**Background**

Small workshops and technical schools want to hand over loading, sorting and light assembly at a bench. They need a small six-axis industrial arm, bought from a catalogue, that works in a guarded cell and is looked after by their own staff. The maker is a machining and assembly shop. Its mills reach a piece from one side per clamping, and assembly is by hand.

**Goals**

- Payload 6 kg, its centre of mass up to 50 mm ahead of the tool face and 50 mm off its axis.
- Reach 712 mm, from the waist axis to the wrist centre.
- Travel: waist ±150°, shoulder −90/+120° from upright, elbow −105/+140° from stretched, roll ±180°, bend ±120°, twist ±300°.
- Speeds in that order: 340, 280, 350, 440, 500 and 700°/s.
- Repeatability ±0.05 mm.
- Joints hold when power fails, and the arm still knows its position afterwards, also after routine upkeep.
- A removable pointer for teaching positions. It reaches 60 mm into a 20 mm opening and stands a 50 N sideways push at its tip.

**Constraints**

- 300 arms a year.
- Mass up to 50 kg.
- The base, with sockets but without plugs, covers at most 240 × 320 mm of bench.
- Bench: four M12 bolts on a 170 mm square and two 8 mm dowels 180 mm apart.
- Tool face: ISO 9409-1-31.5-4-M5.
- A separate controller supplies 200 V servo power and 24 V. Its leads fit sockets MIL-DTL-5015 28-21 and MIL-DTL-26482 18-32. Mean draw is 1,000 W.
- Two air lines at 6 bar, bore 2 mm, to the forearm.
- No cable or hose outside the arm above the base.
- IP65, two-shift running.
- Mechanical stops on waist, shoulder, elbow and bend. The waist's must stop the loaded arm at full speed.
- The wiring must be replaceable without cutting it.

---

## What 6 kg at full stretch asks of each joint

The links are 310 mm from shoulder to elbow and 365 mm from elbow to wrist centre, with a 35 mm offset at shoulder and elbow. Reach is 35 + 310 + √(365² + 35²) = 712 mm. The tool face lies 80 mm further on.

I estimate 10.9 kg for the upper arm with its drives, 5.2 for the elbow, 3.4 for the forearm and 2.1 for the wrist. Their centres lie about 150, 330, 550 and 700 mm from the shoulder, and the payload's lies at 805 mm. Stretched level, the shoulder holds 9.81 × (1.64 + 1.72 + 1.87 + 1.47 + 4.83) = 113 N m. About the waist the same arm has an inertia of some 7.6 kg m².

## Where the motors and the wiring go

No line may show outside, so motors and harness compete for the middle of most joints.

| Choice | Taken | Rejected, and why |
|---|---|---|
| Shoulder, elbow and bend joints | Fork, with the reducer in one cheek and a support bearing on a stub from the other | One-sided joint: the waist's 300 N m peak would tilt the shoulder reducer's own bearing. Over the fork's 121 mm span it is 2.5 kN on a 33 kN bearing |
| Shoulder and elbow motors | On the axis, inside the joint | Beside it on a belt: an 80 mm motor and its belt need a housing of their own |
| Waist and roll motors | Beside the axis, on belts | On the axis: the harness needs that place |
| Gearing | Strain wave | Planetary: tooth play at the waist is magnified over 712 mm |
| Links | Sand castings | Milled from solid: a cutter from outside cannot hollow these shells. Die casting: 300 a year is few for a die |

The shoulder and elbow motors reach through hollow stubs that carry the support bearings. The shoulder motor is 105 mm across its corners in a 110 mm bore. Hence the large, thin 120 × 150 × 16 bearing. Its inner ring floats on the stub, because the reducer already locates the link.

## Drives, joint by joint

I count on three quarters of the motor torque reaching the joint.

| Joint | Holds, N m | Motor gives | Reducer rated | Drive rated / peak | Top speed, °/s | Motor rpm |
|---|---|---|---|---|---|---|
| Waist | – | 146 | 153 | 130 / 300 | 380 | 5,130 |
| Shoulder | 113 | 180 | 178 | 175 / 380 | 320 | 5,330 |
| Elbow | 46 | 76 | 82 | 75 / 170 | 390 | 5,200 |
| Roll | 9 | 17 | 21 | 16 / 36 | 490 | 5,900 |
| Bend | 9 | 17 | 17 | 16 / 34 | 560 | 6,530 |
| Twist | 3 | 12 | 11 | 9 / 18 | 800 | 6,670 |

The motors are bought: two of 750 W, one of 400 W and three of 100 W, each with brake and absolute encoder. They run to 6,700 rpm. With the rotor's own inertia and the torque lost at speed left out, the waist reaches full speed in 6.63 / (300 / 7.6) = 0.17 s. The shoulder brake holds 3.8 × 100 = 380 N m, and the elbow's 1.6 × 80 = 128. Roll, bend and twist hold 0.38 × 72, × 70 and × 50, or 27, 27 and 19.

Grease allows 4,800 rpm in the two largest reducers. The brief's speeds already ask for 4,590 and 4,670, which leaves under 5%. Both therefore run in oil, good for 7,000, and I raise their top speeds to 380 and 320°/s. The price is oil to look after. The waist has a sight glass and a drain plug on the base; the shoulder has two plugs under its cover.

## Stopping a runaway waist

At 380°/s the loaded arm carries ½ × 7.6 × 6.63² = 167 J. A stiff stop at 122 mm radius that gave way by 3 mm would see over 50 kN. Instead a 15 mm pin of soft S355 bends. Struck 24 mm above its seat, it yields fully at (15³ / 6) × 355 / 24 = 8.3 kN. It is then renewed. To take up the 167 J it must give way by 167 / 8.3 = 20 mm, a bend of 20 / 24 = 0.83 rad or some 48°, and a motor still driving adds to that. That pin and dog stand this isn't shown: both must be worked out, and the pin resized if need be, before a crash test.

The forearm's neck is round and the upper arm has a hollow for it, so the elbow meets its buffers alike at every roll angle.

## Wiring that twists and bends

The harness rises through a 31 mm bore in the waist. At shoulder and elbow it is clamped on both links, the second time on a deck beyond the motor's tail, so only the loop between the clamps bends. The loops are 165 and 146 mm long and should bend no tighter than 20 mm, twelve times the thickest 1.6 mm core. This needs loose fine-stranded cores in braided sleeves; jacketed cable would be too stiff.

The roll joint is the narrowest place, with a 19 mm hollow shaft. A steel tube of 18 × 0.5 mm lines it and leaves 17 mm. Four 4 mm and two 3 mm lines fill 64 of 227 mm², or 28%, and have room to twist. The bend and twist leads part at 8 mm connectors that pass this bore, so the loom draws out whole.

## Pieces and how they are made

| Pieces | Material | Process, and what it asks of the shape |
|---|---|---|
| Base, turret, upper arm, elbow, forearm, wrist | Aluminium A356 | Sand cast and milled: 1.3° draft, 2 mm stock on cut faces, seats reached from outside |
| Eight covers | Aluminium A356 | Sand cast, faced, drilled: 4 mm walls, one flat joint face |
| Bearing stubs, seal tracks | Stainless 420 | Turned, hardened, ground where lips run |
| Motor adapters, reducer caps, nose ring, roll tube's flange and ring, pointer holder | Aluminium 6061-T6 | Turned |
| Motor plates and bracket | Aluminium 6061-T6 | Laser cut: slots give ±2 mm for belt tension |
| Bracket blocks | Aluminium 6061-T6 | Sawn, drilled |
| Rear and bottom plates, cable decks | Steel S235 | Laser cut |
| Tool flange, pointer | Stainless 303 | Turned; the flange's rim is ground and chromed |
| Waist stop pin | Steel S355 | Turned, left soft |
| Waist cable tube | Acetal | Turned |
| Roll cable tube | Stainless 304 | Sawn from drawn tube |
| Gaskets | NBR, foam | Cut on steel-rule dies |
| Rating plate | Aluminium 5052-H32 | Laser cut, rolled |
| Battery board | FR4 | Etched, soldered |

Cover gaskets are 1.5 mm thick. Steel rings at the screws stop the squeeze at 1.2 mm and earth the covers. Motor heat leaves through aluminium mounts into the castings, and there is no fan; how warm the motors run is to be tested.

## Building and servicing it

1. Fit the waist reducer, belt and motor in the base, then the turret.
2. Lower the upper arm into the fork. Push its reducer in through the left cheek; fit adapter, motor, stub and deck from the right. Do the same at the elbow.
3. Fit the roll drive from above and from the front, then the forearm. Its screws are reached through a hole in the fork.
4. Fit wrist, bend drive, twist drive and tool flange.
5. Thread and clamp the harness at mid-travel, fit the cells, fill the oil, set the zeros with a 4 mm gauge and close the covers.

Two lithium cells behind the rear hatch keep the encoders counting. With a single cell, each change with the power off would lose the position. Each has its own diode, so one is changed while the other holds. The six encoders draw 6 × 0.1 = 0.6 mA, so one cell of 2.4 Ah lasts 2,400 / 0.6 = 4,000 h without power.

## Check against the brief

| Target | Verdict |
|---|---|
| 6 kg payload | Missed on casting fatigue, which lacks margin; met on drive torque |
| Reach 712 mm | Met, 712 |
| Travel | Met: ±170, −100/+135, −120/+156, ±200, ±135, ±360° |
| Speeds | Met on rpm, all under 6,700: 380, 320, 390, 490, 560, 800°/s; torque at these speeds to be checked on the motors' curves |
| Repeatability ±0.05 mm | To be tested |
| Holding, position kept | Holding met by six brakes; position met by sum, 4,000 h on one cell; a change of cell to be tested; a change of belt or loom loses it, and the buyer is still to be asked if resetting by gauge will do |
| Pointer | Opening met: 76 mm long, 13 mm thick. Strength not shown: 50 N gives 186 MPa in its 6 mm neck, under a yield of some 240, but preload and notch must be added, and a stronger steel taken if they pass it |
| 50 kg | Met by estimate, 43.2; to be weighed |
| 240 × 320 mm | Met, 214 × 286 |
| Bench, tool face, sockets | Met: 14 mm holes on a 170 mm square, 8 mm dowel holes 180 mm apart; four M5 on 31.5 mm; 28-21 and 18-32 |
| Mean draw 1,000 W | To be tested |
| Air lines | Met: two, bore 2 mm, unions for 10 bar |
| No outside lines, loom replaceable | Met |
| IP65 | To be tested |
| Two-shift running | Missed until the castings have fatigue margin; then to be tested |
| Stops | Fitted on all four axes; waist crash to be worked out, then tested |

The cheek roots of turret and upper arm see an estimated 60 and 53 MPa in the worst poses, against a fatigue limit of about 60: the turret has no margin and the upper arm little, and a cheek that cracks drops the arm with its load. Both miss the fatigue margin customary for load-bearing castings. Before release they need thicker cheek roots than the model shows, and then a test. To be worked out are the stress at the roots in each of these poses, the thickness that lowers it enough, and the room and mass that this takes.

Weak spots:
- At a 20 mm radius the thickest sleeve, 6 mm, bends at little over three times its diameter, so the loom needs a life test, and longer loops if it fails.
- The shoulder, elbow and bend buffers stop a jogged or sinking arm, not one at full speed; whether the buyer agrees is open. Roll and twist have only the controller's limits.
- At top speed the twist motor has almost no speed in hand.

design.py (build123d, millimetres) builds the pieces and their assembly, and ends with product, the parts list, where each made piece names the folder of its shop programs. Part 1 of 5:

FILE: design.py
"""Six-axis industrial arm, 6 kg payload, 712 mm reach, with a pointer on its flange."""

import functools
import math
from bisect import bisect
from collections import defaultdict, namedtuple
from itertools import accumulate

from build123d import *


# ---------------------------------------------------------------- Axes
# Each link has X along it, Y across it in the plane of the arm, and Z along J2.
# The reducers of J2, J3 and J5 lie on the arm's left (-Z), the harness on its right (+Z).
SHOULDER_HEIGHT, SHOULDER_AHEAD = 396, 35
UPPER_ARM, ELBOW_OFFSET, FOREARM, FLANGE_OUT = 310, 35, 365, 80
POSE = {"J1": 50, "J2": 39, "J3": 87.5, "J4": -15, "J5": 22, "J6": 0}  # from the arm stretched upright
LIMITS = {"J1": (-170, 170), "J2": (-100, 135), "J3": (-120, 156), "J4": (-200, 200), "J5": (-135, 135), "J6": (-360, 360)}
PAYLOAD = 6

# ---------------------------------------------------------------- Skins: rows of (x, y from, y to, half width, fullness[, left side over right, its fullness])
Skin = namedtuple("Skin", "rows wall start end", defaults=(0, 0))  # start, end: length over which that end is rounded off
TURRET_SKIN = Skin(((228, -105, 105, 105, 2), (243, -104, 104, 105, 2), (262, -96, 96, 102, 2.1), (288, -91, 91, 106, 2.3), (316, -93, 86, 118, 2.8),
                    (348, -112, 79, 126, 3.4), (484, -125, 60, 128, 4)), 6, end=88)
ARM_SKIN = Skin(((-86, -86, 88, 54, 6), (30, -82, 93, 54, 6), (58, -67, 95, 54, 6), (86, -46, 94, 54, 5.5), (116, -32, 92, 55, 5), (133, -29, 91, 58.5, 5),
                 (156, -28, 90, 72, 5), (184, -30, 89, 86, 5), (220, -39, 86, 95, 5), (258, -55, 80, 99, 5.5), (290, -68, 74, 99, 6), (380, -70, 70, 99, 6)), 6, 86, 70)
ELBOW_SKIN = Skin(((-71, 0, 32, 14, 2.5), (-69, -14, 47, 30, 3), (-63, -29, 64, 41, 3.5), (-52, -45, 80, 45, 3.8), (-36, -58, 94, 46, 3.8), (-15, -66, 101, 46, 3.8),
                   (10, -67, 103, 46, 3.8), (35, -58, 102, 46, 3.9), (58, -38, 100, 47, 3.8), (78, -21, 96, 47, 3.1), (98, -13, 89, 46, 2.2), (117, -10, 80, 45, 2)), 5)
# The forearm's neck is a round cone, so that it meets the J3 stop pad alike at every angle of J4.
# Its left side is the deeper and the rounder, for the J5 reducer and its belt
FOREARM_SKIN = Skin(((114, -45, 45, 45, 2, 1, 2), (132, -49, 49, 49, 2, 1, 2), (150, -53, 53, 53, 2, 1, 2), (185, -53, 53, 62, 3.6, 1.08, 3),
                     (222, -53, 53, 67, 4.4, 1.17, 3.2), (265, -51, 51, 67, 4.5, 1.17, 3.1), (305, -46, 46, 67, 4.6, 1.17, 3.3),
                     (340, -43, 43, 67, 4.8, 1.17, 4.8), (412, -42.5, 42.5, 67, 5, 1.17, 5)), 5, end=47)
FOREARM_LEFT_SKIN = FOREARM_SKIN._replace(rows=tuple((x, y0, y1, half * left, n) for x, y0, y1, half, _, left, n in FOREARM_SKIN.rows))
WRIST_SKIN = Skin(((-70, -37, 37, 31, 5), (-24, -38, 38, 31, 5), (0, -38, 38, 31, 4.5), (28, -36, 36, 32.5, 2.7), (44, -34.5, 34.5, 34.5, 2.1), (73, -34.5, 34.5, 34.5, 2)), 4, 26)

# ---------------------------------------------------------------- Shop sizes
DRAFT = 1.3  # degrees, on all cast faces
SLOPE = math.tan(math.radians(DRAFT))
STOCK = 2  # on cast faces that are machined
LEAD = 0.5  # lead-in chamfer of pilots and seats, and the chamfer on the rims of round faces
EDGE_BREAK = 0.3  # the programs take this off the other cut edges of the links
PLAY = 0.03  # comes off each spigot, twice that over 100 across
CLEARANCE = {3: 3.4, 4: 4.5, 5: 5.5}
SLOT = {3: 3.6, 5: 5.8}
COUNTERBORE = {3: 6, 4: 8, 5: 9.5}
PITCH = {3: 0.5, 4: 0.7, 5: 0.8, 6: 1, 8: 1.25}
HEAD = {3: (5.5, 2.5), 4: (7, 3), 5: (8.5, 4), 6: (10, 5)}  # ISO 4762: head diameter, key
WASHER = {3: (3.2, 7, 0.5), 5: (5.3, 10, 1), 6: (6.4, 12, 1.6)}  # ISO 7089
SMALL_WASHER = (3.2, 6, 0.5)  # ISO 7092; keeps the tips of the J4 motor screws off the blocks
GASKET, GASKET_GAP = 1.5, 1.2  # free and squeezed: self-adhesive NBR of 40 Shore A under the cast covers
COVER_RING = {3: (3.2, 5, GASKET_GAP), 4: (4.3, 7, GASKET_GAP)}  # steel rings in those gaskets, on which the covers seat
LIMITER = (4, 8, 1)  # steel rings in the closed-cell foam gaskets of the sheet plates, on which the screws seat
COVER_WALL, COVER_SEAM, COVER_PLAY = 4, 0.6, 0.75
CORD, CORD_GROOVE, CORD_LEAD = 1.5, (2.1, 1.15), (1.3, 30)  # O-rings; width and depth of their grooves; length and angle of the lead-in of a bore that they enter

# ---------------------------------------------------------------- Drives
# Strain wave reducers. proud: output face to housing flange; cover: input cover behind the flange; shaft, bore: hollow input;
# rim, hole, wall: depth of the pilot, centre hole and wall of the link that is screwed to the output.
# J1 to J4 are heavy-duty hat units with the catalogue's pilots and screw circles, J1 and J4 with inputs long enough for their pulleys.
# J5 and J6 are the catalogue's short cup units (type CSD-2UH), J5 with an input cover that carries its pulley's shaft
Gear = namedtuple("Gear", "size ratio od pcd m out_d out_pcd out_n proud flange cover shaft bore rim hole wall")
GEAR1 = Gear(32, 80, 142, 132, 5, 110, 100, 16, 18, 22, 6, 45, 36, 9, 68, 10)
GEAR2 = Gear(32, 100, 142, 132, 5, 110, 100, 16, 18, 22, 0, 0, 0, 5, 78, 10)
GEAR3 = Gear(25, 80, 110, 102, 4, 85, 77, 16, 15, 19, 0, 0, 0, 4, 58, 7)
GEAR4 = Gear(17, 50, 80, 74, 3, 60, 54, 16, 10, 17, 3, 24, 19, 5, 38, 6)
GEAR5 = Gear(20, 50, 70, 64, 3, 45, 34, 12, 19, 10.7, 4, 8, 0, 3, 26, 4)
GEAR6 = Gear(17, 50, 62, 56, 3, 38, 31, 12, 1, 25.5, 0, 0, 0, 0, 14, 0)
CUP_LENGTH = {GEAR5: 14, GEAR6: 12.5}
CUP_NOSE, CUP_NOSE_ROOM, CUP_COVER, CUP_FLOOR = 56, (58, 7), 57, 9  # J5: bearing housing, its recess in the wrist, input cover, flange under the screws
DIAPHRAGM = (1.5, 0.6)  # a hat's diaphragm: how far it lies inside its clamped rim, and its thickness
OIL_PLUG, OIL_RING = (6, 8), (6.2, 10, 1)  # screws on aluminium rings, DIN 7603 A
OIL_PORTS = {1: ((36, 12), (36, -12)), 2: ((-19, 0), (-36, 0))}  # to fill and to drain: in J1's input cover, and in J2's cap under its axis
OIL_TUBE, OIL_FITTING = 6, (10, 6, 16)  # push-in fittings: across flats, length of the stud and of the body
BREATHER, BREATHER_AT = (5, 7, 3.5, 6), (0, -28.5)  # in J1's output, over the oil: thread, across flats, length of the stud and of the body
# AC servo motors. stator, brake, length: where stator housing, brake and encoder end behind the mounting face.
Motor = namedtuple("Motor", "frame pilot pcd m flange shaft shaft_out key stator brake length")
MOTOR80 = Motor(80, 70, 90, 5, 7, 19, 30, 6, 72, 102, 125)
MOTOR60 = Motor(60, 50, 70, 4, 6, 14, 25, 5, 55, 80, 101)
MOTOR40 = Motor(40, 30, 46, 3, 5, 8, 20, 3, 44, 66, 86)
PILOT_HIGH = 3
PLUG = {MOTOR80: (18, 16, 18), MOTOR60: (14, 14, 16), MOTOR40: (11, 10, 12)}
PLUG_GAP, PLUG_KEY, PLUG_FROM_TAIL = 1, 4, 2
# Toothed belts: pitch, width, teeth of the reducer's pulley, the motor's pulley and the belt, thickness of a flange.
Belt = namedtuple("Belt", "pitch width driven driver teeth flange")
BELT1, BELT4, BELT5 = Belt(5, 15, 36, 36, 62, 1.5), Belt(3, 9, 34, 24, 51, 1), Belt(3, 6, 42, 30, 120, 0.75)
TOOTH = {3: (0.38, 0.8, 1.15), 5: (0.57, 1.17, 1.95)}  # HTD: pitch line over the land, back over the pitch line, tooth height; straight flanks
HUB1, HUB4 = (57, 10), (32, 7)  # diameter and length of the hubs on the hollow input shafts
# Support bearings opposite the reducers. land: where the lip seal runs; side: the inner link's faced side; seat: the stub's flange;
# tight: interference of the outer ring. The inner ring floats on the stub, as the reducer's bearing locates the link.
Support = namedtuple("Support", "bore od width land seal tube side seat flange_d flange_t pcd m count tight")
SUPPORT2 = Support(120, 150, 16, 125, 8, 110, 57, 70, 143, 4, 134, 4, 6, 0.05)
SUPPORT3 = Support(90, 115, 13, 95, 8, 84, 49, 60, 109, 3, 102, 3, 6, 0.04)
SUPPORT5 = Support(40, 52, 7, 45, 4, 34, 38, 47, 60, 2.5, 53, 3, 4, 0.03)
STUB_FLOAT = 0.12  # comes off the stub's pilot, so that the bearing centres it before its screws are tightened
STUB_ROOT = 0.4  # fills the stub's inside corners, against cracks in the quench
STUB_TAPER = 0.4  # slope of the lead-in to the stub's land, which is hardened and ground; the room between lip and bearing is packed with grease
CHEEK_GAP = 2  # between a link's side and the cheek beside it
ADAPTER = {GEAR2: 12, GEAR3: 11, GEAR6: 9}  # thickness of the motor adapters
ADAPTER_FLOOR, CAP_THICK, CAP_BOSS = 5, 3, (90, 7)  # the boss on the J2 cap takes the oil plugs
ADAPTER_SPIGOT, ADAPTER_LAND, CAP_SPIGOT = 6, 2, 0.8
TUBE_WALL, TUBE_FLANGE, TUBE_LEDGE = 1.5, 2.5, 2
TUBE_LENGTH = {GEAR1: 94, GEAR4: 60}
# J4's narrow input is lined with thin drawn tube, which leaves the lines room to twist. A collar with a rounded mouth covers each cut end
Collar = namedtuple("Collar", "d lap mouth")  # outside diameter, length of its seat on the tube, radius of its mouth
J4_TUBE, J4_TUBE_WALL, J4_TUBE_HUB, J4_TUBE_RING = 18, 0.5, Collar(23, 10, 2), Collar(20, 5, 1)
J4_TUBE_LENGTH, J4_TUBE_RECESS = TUBE_LENGTH[GEAR4] - TUBE_FLANGE + J4_TUBE_HUB.lap, GEAR4.hole + 2 * TUBE_LEDGE
BOND_LINE, MOUTH_LAND = 0.05, 0.5
BELT_PLANE = {GEAR1: 71, GEAR4: 48, GEAR5: 39}  # behind the output face
TRACK_TIGHT, TRACK_LEAD = 0.06, (0.6, 1.8)  # hardened rings under the lip seals of J1 and J4: interference, and the taper that opens the lip
# An axis is at its zero when a 4 mm gauge enters both links: a key at J1, J4 and J6, a pin through the left cheek at J2, J3 and J5
ZERO_GAUGE, ZERO_DEEP, ZERO_PAST_REDUCER = 4, 5, 4.5
J1_ZERO, J4_ZERO, ZERO_LUG = 100, 45.5, (9, 11, 49)  # where the key slots end; length, width and top of the lugs on J4
# J6 takes an angle key: it lies in a slot in the wrist's left side, passes a notch in the nose ring, and its round toe drops into a notch in the flange's rim
J6_ZERO, RING_NOTCH, FLANGE_NOTCH = (56, 1.5), (34.3, 5), (19.5, 2.5)  # start and depth of the slot; radius and width; radius and depth

# ---------------------------------------------------------------- Base: Z up, +X ahead
BASE_RADIUS, BASE_HEIGHT, BASE_WALL, BASE_FLOOR = 105, 215, 7, 13
FOOT, FOOT_CORNER, FOOT_FLARE = 214, 17, ((104, 40), (112, 25), (126, 18), (150, 11))
FOOT_BOLTS, FOOT_HOLE, FOOT_SEAT, FOOT_SPOT = 170, 14, 14, 26
FOOT_DOWELS, FOOT_DOWEL = ((0, 90), (0, -90)), (8, 12)  # H7, blind
BLIND_BOSS, BLIND_THREAD = (11, 14), 7.5  # behind the screws of the sheet plates
BOX_REAR, BOX_WIDTH, BOX_HEIGHT, BOX_WALL = 150, 140, 206, 8  # connector box
HATCH, HATCH_WINDOW, HATCH_SCREWS, HATCH_HEIGHTS = (118, 80), (94, 56), (106, 68), (60, 144)
BOTTOM_PLATE, BOTTOM_WINDOW, BOTTOM_SCREWS, BOTTOM_AT, BOTTOM_RECESS = (180, 130), (156, 106), (168, 118), -35, 6.5
SHEET, J1_PLATE, MOTOR_PLATE = 3, 8, 5
J1_SHELF, J1_SHELF_AT, J1_SHELF_GAP, J1_SHELF_SEAT = (54, 10), 140, 72, 116  # two shelves take the J1 motor's plate and its heat
J1_PLATE_SCREWS = (32, 86)
J1_OUTPUT, J1_DECK, J1_DECK_HOLE = 222, 10, 120  # the cup and the roof over the deck are as thick as it is, and feed it as it freezes
J1_SEAL, J1_SPIGOT = (160, 180, 10), 154
# The J1 stop pin is of tough steel: struck 24 over its seat, it bends at 8 to 12 kN to take a crash at full speed, and is then renewed
STOP_RADIUS, STOP_SEAT, STOP_PIN, STOP_SUNK, STOP_BOSS, STOP_BUFFER = 122, 203, (15, 72, 0.05), 32, 34, (14.5, 20, 40)
Socket = namedtuple("Socket", "at hole flange thick screws barrel long contact rings")  # rings: diameter and count of its contacts
POWER_SOCKET = Socket((-20, 0), 42, 50.8, 3.2, 39.7, 44.5, 22, 1.6, ((0, 1), (10, 6), (20, 12), (30, 18)))  # MIL-DTL-5015 28-21
SIGNAL_SOCKET = Socket((27, 9), 28, 33.3, 1.6, 27, 28.6, 13, 1, ((0, 1), (6.6, 6), (13, 10), (19, 15)))  # MIL-DTL-26482 18-32
SOCKETS, SOCKET_BACK = {1: POWER_SOCKET, -1: SIGNAL_SOCKET}, 8
BLIND_NUT = (1.4, 6.4, 9.6, 5.3)  # shank, collar, length and thread
BASE_EARTH, TURRET_EARTH = (-37, 154, 32), (300, -44)  # earth screws, behind the battery hatch and the right cover
PLATE_EARTH, EARTH_STUD, CELL_EARTH = (6, -9), (4, 12), (52, 9)  # the connector plate's stud, and the bolt outside for the cell's earth lead
LOCK_WASHER = (4.3, 8, 0.5)  # DIN 6798 A, pressed flat
TIE_LUG, TIE_LOOP = (-42, 55, 72), (17, 22)  # where the harness is tied in the base
AIR_INLETS, UNION_THREAD, UNION_SEAL = ((36, -19), (18, -19)), 8, 14
BOARD, BOARD_SCREWS, BOARD_THICK, STANDOFF, CLINCH_HOLE = (88, 50), (80, 42), 1.6, 8, 4.2
CELLS, CELL_PEG, CELL_PEG_HOLE, BOARD_PLUG = ((-7.5, 8.9), (-7.5, -8.9)), (23.25, -6), 2.65, (36, 0, 9)  # AA holders
CELL, CELL_HOLDER = (14.5, 50.5), (57, 17, 10, 1.2)  # diameter and length; length, width, height and floor
DIODE, DIODE_X = (4.3, 2.6, 2.2), 27.5  # one beside each holder
# Tubes lead from J1's ports to two bosses on the left of the box. The upper carries a sight glass with the filler cap, the lower the drain plug
OIL_BOSSES, OIL_BOSS = ((-120, 134), (-120, 110)), (16, 8)  # x and height; diameter, and how far they stand out
OIL_LEVEL, OIL_GAUGE = 208, (12, 11, 13)  # the middle of the teeth; the gauge's diameter, how far it stands off, and its glass over and under the level
RATING_PLATE, RATING_AT = (66, 84, 0.8), (-76, 110)  # width, height, thickness; angle and height of its middle

# ---------------------------------------------------------------- Turret: X up from the foot
RING_RADIUS, RING_BOTTOM, RING_TOP = 108, 216, 241
LUG_REACH, LUG_WIDTH, LUG_BLEND = 134, 20, 12  # the dog of the J1 stop, and the radius with which its flanks run into the ring
LUG_BOTTOM, LUG_TIP, LUG_ROOT = RING_BOTTOM + 3, 15, (RING_TOP + 24, 85)  # height of its tip; level and radius at which its back ends
LUG_BEVEL = (8, 38)  # height and angle of the bevel under each flank, which keeps the blow high on the pin as this bends
SPIGOT_END, SPIGOT_BORE = 207, 146
SADDLE, SADDLE_HOLE, TURRET_WEB = 271, 112, 9
TURRET_ROOT, SADDLE_CAP_SEAT = 20, 117  # the radius with which the cheeks run into the saddle, and the flat that is left for its cap
CHEEK_POST = (48, 50, 350)  # both edges of each cheek stand on the floor as solid posts: y and z of their inner corner, and their top
TURRET_FLOOR = 11  # between ring and hub; the hub is fed through it as it freezes
PAD_D, PAD_STUD, PAD_BOSS, PAD_HEIGHT = 25, (6, 10), (14, 17), {"Low": 10, "High": 24}  # stop pads
J2_PADS = {"Low": ((72, 20), (72, -20)), "High": ((-74, 20), (-74, -20))}  # on the saddle, each on a column down to the floor

# ---------------------------------------------------------------- Upper arm: X from J2
ARM_CROTCH = ((168, -50), (186, -12), (183, 22), (170, 56), (136, 110))
# The fork's top edges are bevelled, to give the forearm room on the rear stop: the crotch's cut and half width; start, end and level on the cheeks
CROTCH_BEVEL, CHEEK_BEVEL = (((175, 57), (164, 57), (122, 99), (175, 99)), 40), (158, 230, 81.5)
ARM_WEB, ARM_ROOT = 6, 10  # the cheeks' thickness, and the radius with which they run into the crotch
# A hollow in the front of the drum takes the folded forearm, however J4 stands: its radius and length, and the angle of J3 at which they are in line
SCOOP_RADIUS, SCOOP_LENGTH, SCOOP_FOLD = 81, 130, 157.6
J3_PADS = ((172.5, 43, 9), (173, -31.8, -79))  # x, y and slant of the stop pads' seats, in the fork and under it
SIDE_HOLES = ((112, 70, 46), (156, 68, 60), (110, -14, 46), (181, -10, 68))  # x, y and floor of the four sunk M8 holes
SIDE_HOLE_D, SIDE_PLUG = 16, 4

# ---------------------------------------------------------------- Elbow and forearm: X from J3
NOSE_FACE, FOREARM_START = 115, 116
J4_OUTPUT, J4_DECK, J4_DECK_HOLE, J4_SEAL, J4_SPIGOT = 113, 7, 66, (70, 80, 5), 66
J4_MOTOR_FACE, J4_PLATE, BELT_TRAVEL = 50, (41, 57), 2  # the motor plates slide this far each way along their belts
J4_BLOCK, J4_BLOCK_FROM, J4_BLOCK_SCREWS = (12, 13, 6), 14.5, (18.5, 24)  # two blocks carry the J4 plate: Z of their own screw and of the plate's
FOREARM_CROTCH, CROTCH_HOLE = 283, 61  # the hole leads to the J4 screws
J5_PLATE, J5_PLATE_SCREWS, J5_WINDOW = (44, 68), (28, 57), (48, 43)
AIR_OUTLETS, AIR_SEAT = ((172, 8), (172, -8)), 52
ELBOW_PAD = (38, 106, 16)  # x, top and diameter of the tapped pad on the elbow cover
J5_STOP, J5_STOP_PIN, J5_BUFFER, J5_DOG = 38.5, (8, 18), (7.7, 14, 7.5), (43, 34)  # the pin behind J5; radius and half angle of the wrist's dog
J5_STOP_HOLE = J5_STOP_PIN[0] - 0.02  # reamed H7, so that the m6 pin is 0.011 to 0.035 tight

# ---------------------------------------------------------------- Wrist and tool: X from J5
WRIST_FACE, J6_OUTPUT, J6_WINDOW = 70.7, 70, 41.8
J6_SCREWS, J6_THREAD = 8, 8
WRIST_ROOM, WRIST_WINDOW = (20, 24.5, 22), (-39.5, (29, 32))  # front, half size and left wall of the room; the window over the motor's plugs
RING_D, RING_FRONT, RING_FLOOR = 68, 77, 3.5
J5_SEAL, J6_SEAL = (45, 52, 4), (40, 47, 4)  # in the J5 reducer's nose and in the nose ring
TOOL_D, TOOL_RECESS, TOOL_PCD, TOOL_PIN = 40, (20, 6), 31.5, 5  # ISO 9409-1-31.5-4-M5
TOOL_RIM = TOOL_D - 0.05  # ground to h6 on this; with 15 to 25 um of hard chrome it is the standard's 40 h8
TOOL_SCREW_ANGLES, TOOL_FLOOR = (75, 105, 165, 195, 255, 285), 4.5
HOLDER_D, HOLDER_THICK, HOLDER_SPIGOT, HOLDER_FLOOR = 50, 8, 4, 2.8
POINTER_D, POINTER_SHANK, POINTER_LENGTH, POINTER_THREAD, POINTER_RELIEF = 13, 58, 76, (8, 11), 3

# ---------------------------------------------------------------- Covers
# level: the joint face; step: where the cover begins, and the way it runs from there; screws: x, y on the joint face;
# notches: for each screw, the angle at which its recess runs out to the rim.
Lid = namedtuple("Lid", "skin level step way m screws notches on_top", defaults=(False,))
TURRET_LID = Lid(TURRET_SKIN, 75, RING_TOP + 0.5, 1, 4, ((476, -30), (398, -115), (316, -73), (250, -60), (250, 60), (372, 56)), (0, -90, -120, -90, 90, 70))
ARM_LID = Lid(ARM_SKIN, 79, 194, 1, 3, ((370, -9), (319, -60), (269, -48), (221, -25), (221, 72), (272, 66), (335, 56)), (-10, -80, -112, -90, 90, 80, 62))
ELBOW_LID = Lid(ELBOW_SKIN, 79, 92, -1, 3, ((-8, 35), (-8, -35), (77, 27), (77, -27)), (90, -90, 75, -75), on_top=True)
FOREARM_LID = Lid(FOREARM_SKIN, 50, 188, 1, 3, ((222, 42.5), (222, -42.5), (322, 35), (322, -35), (405.5, 0)), (90, -90, 85, -85, 0))
FOREARM_LEFT_LID = FOREARM_LID._replace(skin=FOREARM_LEFT_SKIN)
WRIST_LID = Lid(WRIST_SKIN, 28, -19, -1, 3, ((-26, 23), (-26, -23), (-45, 23), (-45, -23)), (90, -90, 90, -90), on_top=True)
COVER_FLOOR, RECESS_WALL = 3.5, 3  # under and round the heads of their screws

# ---------------------------------------------------------------- Harness
# A line is (motor, 1) for power and brake or (motor, -1) for the encoder: loose fine-stranded ETFE cores, 1.6 thick at most, in a braided sleeve.
# The encoder lines that pass J4 have seven cores of 0.08 mm2, 0.7 thick, under their screen.
# A layout gives each line's place across the bundle and over its middle.
LINE_D = defaultdict(lambda: 4, {(1, 1): 6, (2, 1): 6, (3, 1): 5, (5, -1): 3, (6, -1): 3, ("earth", 1): 3})


def layers(places):
    return {(lane, side): (across, -2 * side) for lane, across in places.items() for side in (1, -1)}


TO_J3 = {**{(lane, side): (across, -3.6 * side) for lane, across in ((4, -3.8), (5, 0.2), (6, 4.2)) for side in (1, -1)},
         ("air", 1): (-1.8, 0), ("air", -1): (2.2, 0), (3, 1): (-6.5, 0), (3, -1): (6.2, 0)}
TO_J2 = {**{line: (across, over - 2) for line, (across, over) in TO_J3.items()}, (2, 1): (-8, 4.4), (2, -1): (8, 3)}
IN_J1 = {**TO_J2, ("earth", 1): (-1.8, -8.6)}
IN_BASE = {(2, 1): (-7.5, 1), (3, 1): (-2, 2), ("earth", 1): (-3.5, -2.5), (4, 1): (0.5, -2), (5, 1): (4.5, -2), (6, 1): (8.5, -2),
           (4, -1): (-8.5, 2), (5, -1): (-3, 2), (6, -1): (3, 2), (2, -1): (8.5, 2), ("air", 1): (-5, -2), ("air", -1): (1, -2), (3, -1): (7, -2)}
TO_J4 = layers({4: -6, 5: -2, "air": 2, 6: 6})
# In J4 the lines lie in a round bundle, greased and untied, with the air tubes on top.
IN_J4 = {(5, 1): (-3.1, 1.8), ("air", 1): (-2.8, -2.2), ("air", -1): (1.1, -3.4), (6, 1): (3.5, -0.2), (6, -1): (2.5, 3.2), (5, -1): (-0.4, 4)}
TO_J5 = {(5, 1): (6, 0), (6, 1): (2, 0), (6, -1): (-2, 0), (5, -1): (-6, 0)}
TO_J6 = {(6, 1): (2, 0), (6, -1): (-2, 0)}
# Saddle clamps: x, y, seat, inside width and height, and the lines that their rubber insert grips.
# One stands each side of J2 and of J3, the second beyond the axis, on a deck over the motor's plugs: the flex loop between the two bends about the axis.
Clamp = namedtuple("Clamp", "x y seat width height layout")
CLAMP_LENGTH, CLAMP_THICK, CLAMP_GRIP = 8, 2, 0.3
Deck = namedtuple("Deck", "post flats clamp opening")  # length and size of its two hexagon posts; where its clamp stands; the opening through which the lines go down
DECKS, DECK_THICK, DECK_RIM = {2: Deck(120, 8, 27, 38), 3: Deck(95, 7, 19, 30)}, 3, 6
TURRET_CLAMP, ARM_CLAMP = Clamp(284, 10, 71, 24, 17, TO_J2), Clamp(211, 26, 62, 20, 14, TO_J3)
# Flex loops: the points that the bundle's middle passes between its clamps. It is loosely laid up with one full turn there, so that its lines share the inside of the bend.
# The loops are 165 and 146 long. At the ends of the ranges they bend at R32 and R25, and nowhere under R20, twelve times the thickest core.
FLEX_LOOPS = {2: ((325, 18, 84), (354, 17, 95), (379, 2, 106), (395, -25, 109.5)), 3: ((246, 37, 69), (272, 46, 73), (297, 37, 80), (310, 13, 84))}
LOOP_LAY, LOOP_STEPS = -360, 12
# The leads of J5 and J6 part at slim in-line connectors under the forearm cover, whose halves pass the J4 tube beside the other leads.
BREAK_D, BREAK_LENGTH, BREAK_NOSE = 8, 11, 6  # each half's diameter and length, and the length of the nose that enters the other
BREAK_KEY = {1: (6, 0.8), -1: (6.4, 1.6)}  # the nose's diameter and the depth of its flat: no half of a power line mates with one of an encoder line
BREAK_MIDDLE, BREAK_SPREAD = (253, 0, 51.5), 4.1  # they are tied in a square
FOREARM_CLAMP, WRIST_CLAMP = Clamp(222, 0, 50, 19, 7, TO_J5), Clamp(292, 0, 50, 11, 7, TO_J6)


# ---------------------------------------------------------------- Planes and patterns
def along_x(x, y=0, z=0):
    return Plane((x, y, z), x_dir=(0, 1, 0), z_dir=(1, 0, 0))


def along_y(y):
    return Plane((0, y, 0), x_dir=(1, 0, 0), z_dir=(0, 1, 0))


def along_z(z, x=0, y=0):
    return Plane((x, y, z), x_dir=(1, 0, 0), z_dir=(0, 0, 1))


def flipped(plane):
    return Plane(plane.origin, x_dir=plane.x_dir, z_dir=-plane.z_dir)


def rear_face(height):
    return Plane((-BOX_REAR, 0, height), x_dir=(0, -1, 0), z_dir=(-1, 0, 0))


def joint_face(lid, side=1):
    if lid.on_top:
        return along_y(lid.level)
    return along_z(lid.level) if side > 0 else flipped(along_z(-lid.level))


def at_angles(d, angles):
    return [(d / 2 * math.cos(math.radians(a)), d / 2 * math.sin(math.radians(a))) for a in angles]


def circle_of(d, count):
    """Evenly spaced, half a pitch off the X axis."""
    return at_angles(d, [(k + 0.5) * 360 / count for k in range(count)])


def corners(w, h):
    return [(w / 2, h / 2), (-w / 2, h / 2), (-w / 2, -h / 2), (w / 2, -h / 2)]


def pitch_radius(belt, teeth):
    return teeth * belt.pitch / (2 * math.pi)


def centres(belt):
    """Distance between the pulleys for the belt's length."""
    r1, r2 = pitch_radius(belt, belt.driven), pitch_radius(belt, belt.driver)
    free = belt.teeth * belt.pitch - math.pi * (r1 + r2)
    return (free + math.sqrt(free ** 2 - 8 * (r1 - r2) ** 2)) / 4


def back_of(gear):
    return gear.proud + gear.flange + gear.cover


def output_face(axis, gear, support):
    """Where the inner link of a fork meets the reducer's output; +Z points into that link."""
    return axis.offset(gear.rim + CUP_NOSE_ROOM[1] * (gear is GEAR5) - support.side)


def zero_point(gear):
    return -gear.od / 2 - ZERO_PAST_REDUCER, 0


def clamp_screws(clamp):
    return [(clamp.x, clamp.y + way * (clamp.width / 2 + 5.5)) for way in (1, -1)]


J2_AXIS, J3_AXIS, J5_AXIS = along_z(0, SHOULDER_HEIGHT, -SHOULDER_AHEAD), along_z(0, UPPER_ARM), along_z(0, FOREARM)  # each in its fork
J5_MOTOR_SEAT = flipped(along_z(-FOREARM_LID.level, FOREARM - centres(BELT5)))
J6_MOTOR_FACE = J6_OUTPUT - back_of(GEAR6) - ADAPTER[GEAR6]
J4_MOTOR_Y = ELBOW_OFFSET + centres(BELT4)
J3_PAD_SEATS = [Plane(Pos(x, y) * Rot(0, 0, slant) * along_x(0).location) for x, y, slant in J3_PADS]
UNDERSIDE = flipped(along_z(0, BOTTOM_AT))
EARTH_SEAT = Plane(rear_face(0).location * Pos(*BASE_EARTH[:2], -BASE_EARTH[2]))
OIL_FACE, OIL_POINTS = along_y(BOX_WIDTH / 2 + OIL_BOSS[1]), [(x, -z) for x, z in OIL_BOSSES]
BOTTOM_POINTS = [*corners(BOTTOM_WINDOW[0] - 40, BOTTOM_SCREWS[1]), (BOTTOM_SCREWS[0] / 2, 0), (-BOTTOM_SCREWS[0] / 2, 0)]

# ---------------------------------------------------------------- Machined features
# Each lies under its plane "at", whose +Z points to the tool.
Facing = namedtuple("Facing", "name at d spigot rim", defaults=(None, None))  # a round face; spigot: (diameter, height) left standing on it; rim: diameter of its chamfered edge
Flat = namedtuple("Flat", "name at size")  # a face milled right across
JointFace = namedtuple("JointFace", "name at lid")  # a cover's face, up to its step
Bore = namedtuple("Bore", "name at d depth fit through", defaults=(False, False))  # fit: H7, with a lead-in
BackFace = namedtuple("BackFace", "name at d depth hole")  # a seat behind a wall of that depth, cut through its centre hole
BackChamfer = namedtuple("BackChamfer", "name at d depth")  # an O-ring's lead-in at the far end of a hole through a wall of that depth
Pocket = namedtuple("Pocket", "name at size radius depth through", defaults=(False,))
Notches = namedtuple("Notches", "name at points angles d depth")  # recesses for screw heads and key slots, running out at those angles
Holes = namedtuple("Holes", "name at points d depth kind through", defaults=("drill", True))  # kind: drill, tap, ream or sink
BACK_FACE_WIDTH, NOTCH_RUN = 4, 16


def rod(at, d, z0, z1):
    return Solid.make_cylinder(d / 2, abs(z1 - z0), at.offset(min(z0, z1)))


def boss(at, d, z0, z1):
    """A drafted round boss, d across at its free end z1."""
    root = d / 2 + SLOPE * abs(z1 - z0)
    return Solid.make_cone(root, d / 2, abs(z1 - z0), at.offset(z0) if z1 > z0 else flipped(at.offset(z0)))


def block(x0, x1, y0, y1, z0, z1):
    return Solid.make_box(abs(x1 - x0), abs(y1 - y0), abs(z1 - z0), Plane((min(x0, x1), min(y0, y1), min(z0, z1))))


def prism(points, z0, z1, at=Plane.XY):
    return Solid.extrude(at * Face(Wire.make_polygon([(x, y, z0) for x, y in points])), at.z_dir * (z1 - z0))


def slab(at, size, radius, z0, z1):
    face = Face.make_rect(*size)
    return Solid.extrude(at.offset(z0) * face.fillet_2d(radius, face.vertices()), at.z_dir * (z1 - z0))


def tongue(at, point, angle, d, z0, z1, taper=0):
    """Round at the point and running out at that angle."""
    with BuildPart(mode=Mode.PRIVATE) as solid:
        with BuildSketch(Plane(at.location * Pos(*point, z0) * Rot(0, 0, angle) * Pos(NOTCH_RUN / 2, 0))):
            SlotCenterToCenter(NOTCH_RUN, d)
        extrude(amount=z1 - z0, taper=taper)
    return solid.solid()


def spun(points, at=Plane.XY):
    """A profile of (radius, z) revolved about the plane's Z axis."""
    return at * Solid.revolve(Face(Wire.make_polygon([(r, 0, z) for r, z in points])), 360, Axis.Z)


def hoop(r0, r1, z0, z1, at=Plane.XY):
    return spun([(r0, z0), (r1, z0), (r1, z1), (r0, z1)], at)


def over_joint(lid, at, lift=0.0, inset=0.0, lean=0.0):
    """All that lies over a cover's joint face and past its step; lean drafts the end."""
    x, far, high = lid.step + lid.way * inset, lid.step + lid.way * 400, 80
    upright = Plane(at.origin, x_dir=at.x_dir, z_dir=-at.y_dir)
    return prism([(x, lift), (far, lift), (far, high), (x + lid.way * lean * (high - lift), high)], -200, 200, upright)


def drilled_depth(holes):
    """How deep the full diameter of the drill goes under a blind tapped or reamed hole."""
    return holes.depth + (3 * PITCH[holes.d] if holes.kind == "tap" else 1.5)


def drill_size(holes):
    return {"tap": holes.d - PITCH.get(holes.d, 0), "ream": round(holes.d - 0.2, 1), "drill": holes.d}[holes.kind]


def rim_chamfer(f):
    return [spun([(f.rim / 2 - LEAD - 0.2, 0.2), (f.rim / 2 + LEAD, 0.2), (f.rim / 2 + LEAD, -2 * LEAD)], f.at)] if f.rim else []


def cutters(f):
    """The solids that a feature takes away."""
    match f:
        case Facing(spigot=(d, high)):
            return [spun([(d / 2, 0), (f.d / 2, 0), (f.d / 2, high + 4), (0, high + 4), (0, high), (d / 2 - LEAD, high), (d / 2, high - LEAD)], f.at), *rim_chamfer(f)]
        case Facing():
            return [rod(f.at, f.d, 0, 4), *rim_chamfer(f)]
        case Flat():
            return [slab(f.at, f.size, 1, 0, 8)]
        case JointFace():
            return [over_joint(f.lid, f.at)]
        case Bore():
            r, floor = f.d / 2, -f.depth - 3 * f.through
            mouth = [(r, -LEAD), (r + LEAD + 0.2, 0.2)] if f.fit else [(r, 0.2)]
            return [spun([(0, floor), (r, floor), *mouth, (0, 0.2)], f.at)]
        case BackFace():
            return [rod(f.at, f.d, -f.depth, -f.depth - BACK_FACE_WIDTH)]
        case BackChamfer():
            (long, angle), r = CORD_LEAD, f.d / 2
            rise = math.tan(math.radians(angle))
            return [spun([(0, long + 1), (r - rise, long + 1), (r + (long + 0.2) * rise, -0.2), (0, -0.2)], f.at.offset(-f.depth))]
        case Pocket():
            return [slab(f.at, f.size, f.radius, -f.depth - f.through, 0.2)]
        case Notches():
            return [tongue(f.at, point, angle, f.d, -f.depth, 0.2) for point, angle in zip(f.points, f.angles)]
    r, floor = f.d / 2, -f.depth - f.through
    shape = [(0, floor), (r, floor), (r, 0.2), (0, 0.2)]
    if f.kind in ("tap", "ream") and not f.through:
        core, end = drill_size(f) / 2, -drilled_depth(f)
        shape[:1] = [(0, end - core * math.tan(math.radians(20))), (core, end), (core, floor)]
    return [spun(shape, Plane(f.at.location * Pos(x, y))) for x, y in f.points]


def machine(features):
    """Cuts the features, one after the other, from the piece that is being built."""
    for feature in features:
        add(cutters(feature), mode=Mode.SUBTRACT, clean=False)


def sunk_holes(name, at, points, m, thick, floor):
    """Clearance holes with counterbores that leave floor under the heads."""
    return [Holes(f"{name} counterbores", at, points, COUNTERBORE[m], thick - floor, "sink", False),
            Holes(f"{name} holes", at.offset(floor - thick), points, CLEARANCE[m], floor)]


def output_mount(joint, face, gear):
    """Pilot, centre hole, inside seat and screw holes of the link that a reducer drives."""
    back = flipped(face)
    return [Bore(f"{joint} output pilot", back.offset(gear.rim), gear.out_d, gear.rim, fit=True),
            Bore(f"{joint} centre hole", back, gear.hole, gear.wall, fit=gear in ADAPTER, through=True),
            BackFace(f"{joint} inside seat", back, gear.out_d + 6 if gear in ADAPTER else gear.out_pcd + 2 * gear.m + 1, gear.wall, gear.hole),
            *[BackChamfer(f"{joint} lead-in for the adapter", back, gear.hole, gear.wall)] * (gear in ADAPTER),
            Holes(f"{joint} output screws", back, circle_of(gear.out_pcd, gear.out_n), CLEARANCE[gear.m], gear.wall)]


def reducer_seat(joint, mouth, depth, gear, hole, wall):
    seat = mouth.offset(-depth)
    return [Bore(f"{joint} reducer seat", mouth, gear.od, depth, fit=True),
            Bore(f"{joint} reducer opening", seat, hole, wall, through=True),
            Holes(f"{joint} reducer screws", seat, circle_of(gear.pcd, 12), gear.m, wall, "tap")]


def bearing_seat(joint, gear, support, boss_d, round_boss=True):
    """Both faced sides of an inner link, its zero hole, and the bore for its support bearing and seal."""
    left, side, depth = flipped(Plane.XY).offset(support.side), along_z(support.side), support.width + support.seal
    rim = boss_d if round_boss else None
    return [Facing(f"{joint} left side", left, boss_d + 4, rim=rim),
            Holes(f"{joint} zero hole", left, [zero_point(gear)], ZERO_GAUGE, ZERO_DEEP, "ream", False),
            Facing(f"{joint} right side", side, boss_d + 4, rim=rim),
            Bore(f"{joint} bearing seat", side, support.od - support.tight, depth, fit=True),
            Bore(f"{joint} bearing shoulder", side.offset(-depth), support.od - round((support.od - support.bore) / 4), 5, through=True)]


def cover_seat(lid, side=1):
    at = joint_face(lid, side)
    return [JointFace("cover face", at, lid), Holes("cover screws", at, [(x, side * y) for x, y in lid.screws], lid.m, 2 * lid.m + 1, "tap", False)]


def fork(joint, axis, lid, gear, support, hole, *clamps):
    """A fork's cheeks: cover faces, the reducer's seat and the zero hole on the left, the stub's seat and the harness clamps on the right."""
    depth, wall, seat, left = lid.level - support.seat, support.seat - support.side - CHEEK_GAP, axis.offset(support.seat), flipped(axis).offset(lid.level)
    return [*cover_seat(lid, -1), *reducer_seat(joint, left, depth, gear, hole, wall),
            Holes(f"{joint} zero hole", left, [zero_point(gear)], ZERO_GAUGE, depth + wall, "ream"),
            *cover_seat(lid, 1),
            Bore(f"{joint} stub seat", axis.offset(lid.level), support.flange_d + 1, depth),
            Bore(f"{joint} stub pilot", seat, support.land, wall, fit=True, through=True),
            Holes(f"{joint} stub screws", seat, circle_of(support.pcd, support.count), support.m, wall, "tap"),
            *[Pocket("clamp pad", along_z(c.seat + STOCK, c.x, c.y), (15, c.width + 25), 7, STOCK) for c in clamps if c.seat < lid.level],
            *[Holes("clamp screws", along_z(clamp.seat), clamp_screws(clamp), 3, 7, "tap", False) for clamp in clamps]]


def pad_holes(joint, seat, points=((0, 0),)):
    return Holes(f"{joint} stop pads", seat, points, PAD_STUD[0], PAD_STUD[1] + 0.5, "tap", False)


# ---------------------------------------------------------------- Lofted skins
def outline(slope, x, y0, y1, half_width, right_n, left=1, left_n=None):
    """The outline across X at x. n: 2 an ellipse, 6 nearly square. Both halves lean in from the parting at z = 0 by slope, the draft."""
    y, half, edges = (y0 + y1) / 2, (y1 - y0) / 2, []
    lean = min(slope * half_width, 0.6 * half)
    turns = [k * math.pi / 400 for k in range(401)]
    for high, n in ((half_width, right_n), (-half_width * left, left_n or right_n)):
        rise = [abs(math.sin(t)) ** (2 / n) if 0 < k < 400 else 0 for k, t in enumerate(turns)]
        fine = [Vector(x, y + (half - lean * r) * math.copysign(abs(math.cos(t)) ** (2 / n), math.cos(t)), high * r) for t, r in zip(turns, rise)]
        run = [0, *accumulate((b - a).length for a, b in zip(fine, fine[1:]))]
        spots = [(bisect(run, s := run[-1] * k / 16) - 1, s) for k in range(1, 16)]
        points = [fine[0], *(fine[i] + (fine[i + 1] - fine[i]) * ((s - run[i]) / (run[i + 1] - run[i])) for i, s in spots), fine[-1]]
        ways = [Vector(0, -lean, way * high).normalized() * (run[-1] / 16) for way in (1, -1)]
        edges.append(Edge.make_spline(points, ways, parameters=list(range(17)), scale=False))
    return Wire(edges)


def rounded(row, depth):
    """Rows that close an end over depth, as a barrel about Z."""
    x, y0, y1, half_width, *shape = row
    y, out = (y0 + y1) / 2, []
    for f in (0.12, 0.2, 0.3, 0.4, 0.5, 0.6, 0.7, 0.8, 0.87, 0.93, 0.97, 0.99, 1):
        out.append((x + depth * (1 - math.sqrt(1 - f * f)), y + (y0 - y) * f, y + (y1 - y) * f, half_width * (1 - (1 - f) ** 4 * 1.3), *shape))
    return out


def even(rows):
    """Rows at even steps, on curves that pass through the given ones and never overshoot them."""
    steps = [math.hypot(b[0] - a[0], max(abs(v - u) for u, v in zip(a[1:4], b[1:4]))) for a, b in zip(rows, rows[1:])]
    rates = [[(v - u) / h for u, v in zip(a, b)] for a, b, h in zip(rows, rows[1:], steps)]
    slopes = [rates[0], *([2 * p * q / (p + q) if p * q > 0 else 0 for p, q in zip(a, b)] for a, b in zip(rates, rates[1:])), rates[-1]]
    out, count = [], min(max(round(sum(steps) / 15), 20), 40)
    for i in range(count):
        s, k = i * sum(steps) / (count - 1), 0
        while k < len(steps) - 1 and s > steps[k]:
            s, k = s - steps[k], k + 1
        t, h = s / steps[k], steps[k]
        out.append([(1 + 2 * t) * (1 - t) ** 2 * a + t * (1 - t) ** 2 * h * p + t * t * (3 - 2 * t) * b + t * t * (t - 1) * h * q
                    for a, b, p, q in zip(rows[k], rows[k + 1], slopes[k], slopes[k + 1])])
    return out


def neighbours(rows):
    return [(rows[max(k - 1, 0)], rows[min(k + 1, len(rows) - 1)]) for k in range(len(rows))]


@functools.cache
def lofted(skin, wall=0):
    """A smooth solid along X through a skin's rows; with wall, the room inside it."""
    rows = [(r[0], *(r[i] + way * wall * min(math.hypot(1, (b[i] - a[i]) / (b[0] - a[0])), 1.6) for i, way in ((1, 1), (2, -1), (3, -1))), *r[4:])
            for r, (a, b) in zip(skin.rows, neighbours(skin.rows))]
    for way, depth in ((1, skin.start), (-1, skin.end)):
        if depth:
            first, *rest = rows[::way]
            rows = (rounded((first[0] + way * wall, *first[1:]), way * (depth - wall)) + rest)[::way]
    rows = even(rows)
    steep = [min(math.hypot(1, max(abs(b[1] - a[1]), abs(b[2] - a[2])) / (b[0] - a[0])), 4) for a, b in neighbours(rows)]
    return Solid.make_loft([outline(SLOPE * s, *r) for r, s in zip(rows, steep)])


# ---------------------------------------------------------------- Castings: an outside, less a room, less the machined features
def cover_lands(lid, root):
    """Screw bosses from root up, and the sill under a cover's end."""
    lands = []
    for side in (1,) if lid.on_top else (1, -1):
        at = joint_face(lid, side)
        lands += [rod(Plane(at.location * Pos(x, side * y)), 3 * lid.m + 2, root - lid.level, 60) for x, y in lid.screws]
        lands.append(at * block(lid.step - 6 * lid.way, lid.step + 7 * lid.way, -150, 150, -5, 60))
    return lands


def cheek_lands(axis, lid, support, clamp):
    """Thick rings round a fork's reducer and stub, and the pad of its harness clamp."""
    return [rod(axis, 2 * (lid.skin.end - lid.skin.wall) + 4, -support.side, -lid.level - 10), rod(axis, support.flange_d + 8, support.side, support.seat + STOCK),
            slab(along_z(0, clamp.x, clamp.y), (11, clamp.width + 21), 5, support.side, clamp.seat + STOCK + (clamp.seat == lid.level))]


def hollow(outside, *rooms):
    add(outside, clean=False)
    for room in rooms:
        add(room, mode=Mode.SUBTRACT, clean=False)

@functools.cache
def base_outside():
    half, cut = FOOT / 2, FOOT / 2 - FOOT_CORNER
    side = [(cut, -half), (half, -cut), (half + SLOPE * cut, 0), (half, cut), (cut, half)]
    with BuildPart() as outside:
        with BuildSketch(Plane.XZ):  # column, flaring into the foot
            with BuildLine():
                top, bend, low, edge = FOOT_FLARE
                ThreePointArc((BASE_RADIUS, top[1]), bend, low)
                Polyline(low, edge, (edge[0], -STOCK), (0, -STOCK), (0, BASE_HEIGHT + STOCK), (BASE_RADIUS, BASE_HEIGHT + STOCK), (BASE_RADIUS, top[1]))
            make_face()
        revolve(axis=Axis.Z)
        add(prism(side + [(-x, -y) for x, y in side], -10, 300), mode=Mode.INTERSECT)
        with BuildPart() as box:  # connector box
            with BuildSketch(Plane.XZ):
                with Locations((-40, -20)):
                    Rectangle(BOX_REAR + 3 - 40, BOX_HEIGHT + 20, align=(Align.MAX, Align.MIN))
            extrude(amount=BOX_WIDTH / 2, both=True, taper=DRAFT)
            sides = box.faces().sort_by(Axis.Y)
            fillet(sides[0].edges() + sides[-1].edges(), 8)
            split(bisect_by=along_z(-STOCK))
        add([boss(Plane(OIL_FACE.location * Pos(p)), OIL_BOSS[0], -OIL_BOSS[1] - 2, STOCK) for p in OIL_POINTS])
    return outside.part


@functools.cache
def base_room():
    inside, cup, deck, roof = BASE_RADIUS - BASE_WALL, GEAR1.od / 2 + J1_DECK, J1_OUTPUT - back_of(GEAR1) - J1_DECK, BASE_HEIGHT - J1_SEAL[2] - J1_DECK
    with BuildPart() as room:
        with BuildSketch(Plane.XZ) as profile:
            Polygon((0, BASE_FLOOR), (inside, BASE_FLOOR), (inside, roof), (cup, roof), (cup, deck), (0, deck), align=None)
            fillet(profile.vertices().filter_by(lambda v: v.X > 1), 5)
        revolve(axis=Axis.Z)
        length = BOX_REAR - BOX_WALL
        with BuildSketch(along_z(BASE_FLOOR)):
            with Locations((-length / 2, 0)):
                RectangleRounded(length, BOX_WIDTH - 2 * BASE_WALL, 5)
            Circle(cup + 8, mode=Mode.SUBTRACT)
        extrude(amount=roof - BASE_FLOOR)
        for solid in base_bosses():
            add(solid, mode=Mode.SUBTRACT)
    return room.part


def base_bosses():
    """Inside the base: metal behind the blind holes, for the stop pin and the earth screw, the J1 motor's shelves, and two lugs with eyes for the cable ties."""
    (d, deep), (x, y, z), (wide, thick), stop = BLIND_BOSS, TIE_LUG, J1_SHELF, along_z(STOP_SEAT, -STOP_RADIUS)
    lug = slab(along_z(z, x, y + 25), (22, 50), 5, -4, 4) - slab(along_z(z, x, y + 8.5), (10, 7), 2, -5, 5)
    shelf = slab(along_z(J1_SHELF_AT, 0, (J1_SHELF_GAP + BASE_RADIUS) / 2), (wide, BASE_RADIUS), 4, -STOCK, thick)
    rib = slab(along_z(STOP_SEAT, -STOP_RADIUS, BOX_WIDTH / 4), (26, BOX_WIDTH / 2), 4, -26, 0)  # braces the boss of the stop pin, and feeds it as it freezes
    return [*[rod(Plane(UNDERSIDE.location * Pos(p)), d, 0, -BOTTOM_RECESS - deep) for p in BOTTOM_POINTS],
            *[rod(Plane(rear_face(height).location * Pos(p)), d, 0, -deep) for height in HATCH_HEIGHTS for p in corners(*HATCH_SCREWS)],
            *[rod(along_z(0, *p), 18, 0, FOOT_DOWEL[1] + 7) for p in FOOT_DOWELS], rod(Plane(rear_face(0).location * Pos(CELL_EARTH)), 15, 0, -19),
            rod(stop, STOP_BOSS, 0, -STOP_SUNK - 8), rib, slab(Plane(EARTH_SEAT.location * Pos(-13, 0)), (40, 14), 6, -15, STOCK),
            lug, lug.mirror(Plane.XZ), shelf, shelf.mirror(Plane.XZ)]


def base_features():
    top, foot, seal_floor = along_z(BASE_HEIGHT), flipped(Plane.XY), BASE_HEIGHT - J1_SEAL[2]
    floor, bolts, shelves = BASE_FLOOR - BOTTOM_RECESS, corners(FOOT_BOLTS, FOOT_BOLTS), along_z(J1_SHELF_AT + J1_SHELF[1])
    features = [Flat("foot", flipped(along_z(0, -22)), (280, 230)),
                Pocket("bottom plate recess", UNDERSIDE, (BOTTOM_PLATE[0] + 2, BOTTOM_PLATE[1] + 2), 21, BOTTOM_RECESS),
                Pocket("bottom opening", UNDERSIDE.offset(-BOTTOM_RECESS), BOTTOM_WINDOW, 9, floor, through=True),
                Holes("bottom plate screws", UNDERSIDE.offset(-BOTTOM_RECESS), BOTTOM_POINTS, 4, BLIND_THREAD, "tap", False),
                Holes("foot dowels", foot, FOOT_DOWELS, *FOOT_DOWEL, "ream", False),
                Facing("top", top, 2 * BASE_RADIUS + 4, rim=2 * BASE_RADIUS),
                Bore("J1 seal seat", top, J1_SEAL[1], J1_SEAL[2], fit=True),
                *reducer_seat("J1", along_z(seal_floor), seal_floor - J1_OUTPUT + back_of(GEAR1), GEAR1, J1_DECK_HOLE, J1_DECK),
                BackFace("J1 plate seat", shelves, J1_SHELF_SEAT, J1_SHELF[1], J1_SHELF_GAP),
                Holes("J1 plate screws", shelves, corners(*J1_PLATE_SCREWS), 5, J1_SHELF[1], "tap"),
                Notches("J1 zero slot", top, [(0, J1_ZERO)], [90], ZERO_GAUGE, ZERO_DEEP),
                Holes("foot bolt seats", along_z(FOOT_FLARE[0][1]), bolts, FOOT_SPOT, FOOT_FLARE[0][1] - FOOT_SEAT, "sink", False),
                Holes("foot bolt holes", foot, bolts, FOOT_HOLE, FOOT_SEAT + 1),
                Holes("stop seat", along_z(BOX_HEIGHT), [(-STOP_RADIUS, 0)], STOP_BUFFER[1] + 2, BOX_HEIGHT - STOP_SEAT, "sink", False),
                Holes("stop pin", along_z(STOP_SEAT), [(-STOP_RADIUS, 0)], STOP_PIN[0], STOP_SUNK, "ream", False),
                Holes("earth seat", EARTH_SEAT.offset(STOCK), [(0, 0)], 16, STOCK, "sink", False),
                Holes("earth screw", EARTH_SEAT, [(0, 0)], 4, 9, "tap", False),
                Holes("oil port seats", OIL_FACE.offset(STOCK), OIL_POINTS, OIL_BOSS[0] + 4, STOCK, "sink", False),
                Holes("oil ports", OIL_FACE, OIL_POINTS, OIL_PLUG[0], OIL_BOSS[1] + BASE_WALL, "tap"),
                Flat("rear face", rear_face(BOX_HEIGHT / 2), (BOX_WIDTH + 10, BOX_HEIGHT + 20)),
                Holes("earth bolt", rear_face(0), [CELL_EARTH], 6, 12, "tap", False)]
    for height in HATCH_HEIGHTS:
        features += [Pocket("rear window", rear_face(height), HATCH_WINDOW, 7, BOX_WALL, through=True),
                     Holes("rear plate screws", rear_face(height), corners(*HATCH_SCREWS), 4, BLIND_THREAD, "tap", False)]
    return features


def make_base():
    with BuildPart() as base:
        hollow(base_outside(), base_room())
        machine(base_features())
    return base.part


def stop_dog():
    (top, root), (high, angle), aside = LUG_ROOT, LUG_BEVEL, LUG_WIDTH / 2 + LUG_BLEND
    ahead = math.sqrt((RING_RADIUS + LUG_BLEND - 0.5) ** 2 - aside ** 2)
    with BuildPart(mode=Mode.PRIVATE) as dog:
        with BuildSketch() as side:
            Polygon((LUG_BOTTOM, -root), (LUG_BOTTOM, -LUG_REACH), (LUG_BOTTOM + LUG_TIP, -LUG_REACH), (top, -root), align=None)
            fillet(side.vertices().group_by(Axis.Y)[0], 3)
        extrude(amount=aside - 1, both=True, taper=2)
        with BuildSketch(along_x(LUG_BOTTOM + high)) as flanks:
            with Locations(*[(-ahead - LUG_BLEND, way * aside) for way in (1, -1)]):
                SlotCenterToCenter(2 * LUG_BLEND, 2 * LUG_BLEND)
        extrude(flanks.sketch, amount=top - LUG_BOTTOM, mode=Mode.SUBTRACT)
        extrude(flanks.sketch, amount=-high - 1, taper=-angle, mode=Mode.SUBTRACT)
    return dog.part


@functools.cache
def turret_outside():
    spigot, low = J1_SPIGOT / 2 + STOCK, RING_BOTTOM - STOCK
    with BuildPart() as outside:
        add(spun([(0, SPIGOT_END - STOCK), (spigot, SPIGOT_END - STOCK), (spigot, low - 2), (RING_RADIUS, low), (RING_RADIUS, RING_TOP - 3),
                  (RING_RADIUS - 2, RING_TOP - 0.5), (RING_RADIUS - 8, RING_TOP), (0, RING_TOP)], along_x(0)))
        add(stop_dog())
        add(lofted(TURRET_SKIN), clean=False)
    return outside.part


def turret_gap(wall=0, web=0):
    half = SUPPORT2.side + CHEEK_GAP + web
    with BuildPart(mode=Mode.PRIVATE) as gap:
        add(slab(Plane((SADDLE - wall + 150, 0, 0), x_dir=(1, 0, 0), z_dir=(0, 1, 0)), (300, 2 * half), 2 + wall / 2 if wall else TURRET_ROOT, -200, 200))
        if not wall:
            add(rod(along_x(SADDLE), SADDLE_CAP_SEAT, 0, 2 * TURRET_ROOT))
    return gap.part


def cheek_posts():
    (y, z, top), size = CHEEK_POST, 80
    return [slab(along_x(0, *at), (size, size), 5, RING_BOTTOM, top) for at in corners(2 * y + size, 2 * z + size)]


def saddle_hole():
    return rod(along_x(SADDLE), SADDLE_HOLE, -15, 5)


@functools.cache
def turret_room():
    floor, earth_boss = J1_OUTPUT + GEAR1.wall + STOCK, rod(along_z(0, *TURRET_EARTH), 12, SUPPORT2.side, TURRET_LID.level + STOCK + 1)
    with BuildPart() as room:
        hollow(lofted(TURRET_SKIN, TURRET_SKIN.wall), block(200, floor, -150, 150, -150, 150), turret_gap(TURRET_SKIN.wall, TURRET_WEB))
        add(spun([(60, floor + 1), (66, RING_BOTTOM + TURRET_FLOOR), (92, RING_BOTTOM + TURRET_FLOOR), (97, floor + 1)], along_x(0)), clean=False)  # thins the floor
        columns = [rod(along_x(0, y, z), PAD_BOSS[0], RING_BOTTOM, SADDLE) for points in J2_PADS.values() for y, z in points]
        for lands in (cover_lands(TURRET_LID, 60), cheek_lands(J2_AXIS, TURRET_LID, SUPPORT2, TURRET_CLAMP), earth_boss, columns, cheek_posts()):
            add(lands, mode=Mode.SUBTRACT, clean=False)
    return room.part


def turret_features():
    return [Facing("underside", flipped(along_x(RING_BOTTOM)), 2 * RING_RADIUS + 4, (J1_SPIGOT, RING_BOTTOM - SPIGOT_END), rim=2 * RING_RADIUS),
            Notches("J1 zero slot", flipped(along_x(RING_BOTTOM)), [(0, J1_ZERO)], [90], ZERO_GAUGE, ZERO_DEEP),
            Bore("room for the J1 screws", flipped(along_x(SPIGOT_END)), SPIGOT_BORE, J1_OUTPUT - GEAR1.rim - SPIGOT_END),
            *output_mount("J1", along_x(J1_OUTPUT), GEAR1),
            *fork("J2", J2_AXIS, TURRET_LID, GEAR2, SUPPORT2, GEAR2.out_d + 4, TURRET_CLAMP),
            Holes("earth screw", joint_face(TURRET_LID), [TURRET_EARTH], 4, 9, "tap", False)]


def j2_pad_holes():
    return pad_holes("J2", along_x(SADDLE), J2_PADS["Low"] + J2_PADS["High"])


def make_turret():
    with BuildPart() as turret:
        hollow(turret_outside(), turret_gap(), turret_room(), saddle_hole())
        machine([*turret_features(), j2_pad_holes()])
    return turret.part


def hubs(d, support):
    """The bosses on both sides of an inner link."""
    return [boss(Plane.XY, d, way * support.side / 3, way * (support.side + STOCK)) for way in (1, -1)]


def hub_walls(d, gear, support):
    """What the room leaves standing for the output's wall and the support bearing."""
    return [rod(output_face(Plane.XY, gear, support), d, gear.wall + STOCK, -40), rod(along_z(support.side), d, -support.width - support.seal - 5, 40)]


def front_pad_boss(stock=0):
    return rod(J3_PAD_SEATS[1], PAD_D + 1 + stock, stock, -11 - stock)


@functools.cache
def upper_arm_outside():
    with BuildPart() as outside:
        add([lofted(ARM_SKIN), *hubs(SUPPORT2.od + 12, SUPPORT2), front_pad_boss(1)], clean=False)
    return outside.part


def upper_arm_gap(wall=0, web=0):
    with BuildPart(mode=Mode.PRIVATE) as gap:
        with BuildSketch():
            with BuildLine():
                crotch = Spline([(x - 1.1 * wall, y) for x, y in ARM_CROTCH])
                Polyline(crotch @ 1, (420, 110), (420, -100), ((crotch @ 0).X, -100), crotch @ 0)
            make_face()
        extrude(amount=SUPPORT3.side + CHEEK_GAP + web, both=True)
        fillet(gap.edges().filter_by(GeomType.BSPLINE), 4 if wall else ARM_ROOT)
        add(rod(J3_PAD_SEATS[0], PAD_D + 4 + 2 * wall, -wall, 12))  # recess of the rear stop pad
        bevel, half = CROTCH_BEVEL
        add(prism([(x - wall / 2, y - wall) for x, y in bevel], -half - wall, half + wall))
        if not wall:
            (start, end, level), side = CHEEK_BEVEL, SUPPORT3.side + CHEEK_GAP
            add(prism([(level + rise, way * (side + rise)) for rise, way in ((-5, -1), (10, -1), (10, 1), (-5, 1))], start, end, along_x(0)))
            add(rod(J3_PAD_SEATS[1], PAD_D + 4, 0, 12))
            add(front_pad_boss(), mode=Mode.SUBTRACT)
    return gap.part


def scoop(wall=0):
    """Round about the J4 axis; it runs out towards the elbow, and widens beyond the J2 bearing."""
    abreast, r, half = -UPPER_ARM * math.cos(math.radians(SCOOP_FOLD)), SCOOP_RADIUS + wall, SCOOP_LENGTH / 2
    middle = Plane(J3_AXIS.location * Rot(0, 0, -SCOOP_FOLD) * along_x(abreast, ELBOW_OFFSET).location)
    return spun([(0, -half - 40), (r - 6, -half - 30), (r, -half), (r, 0), (r + 3, half), (0, half + 10)], middle)
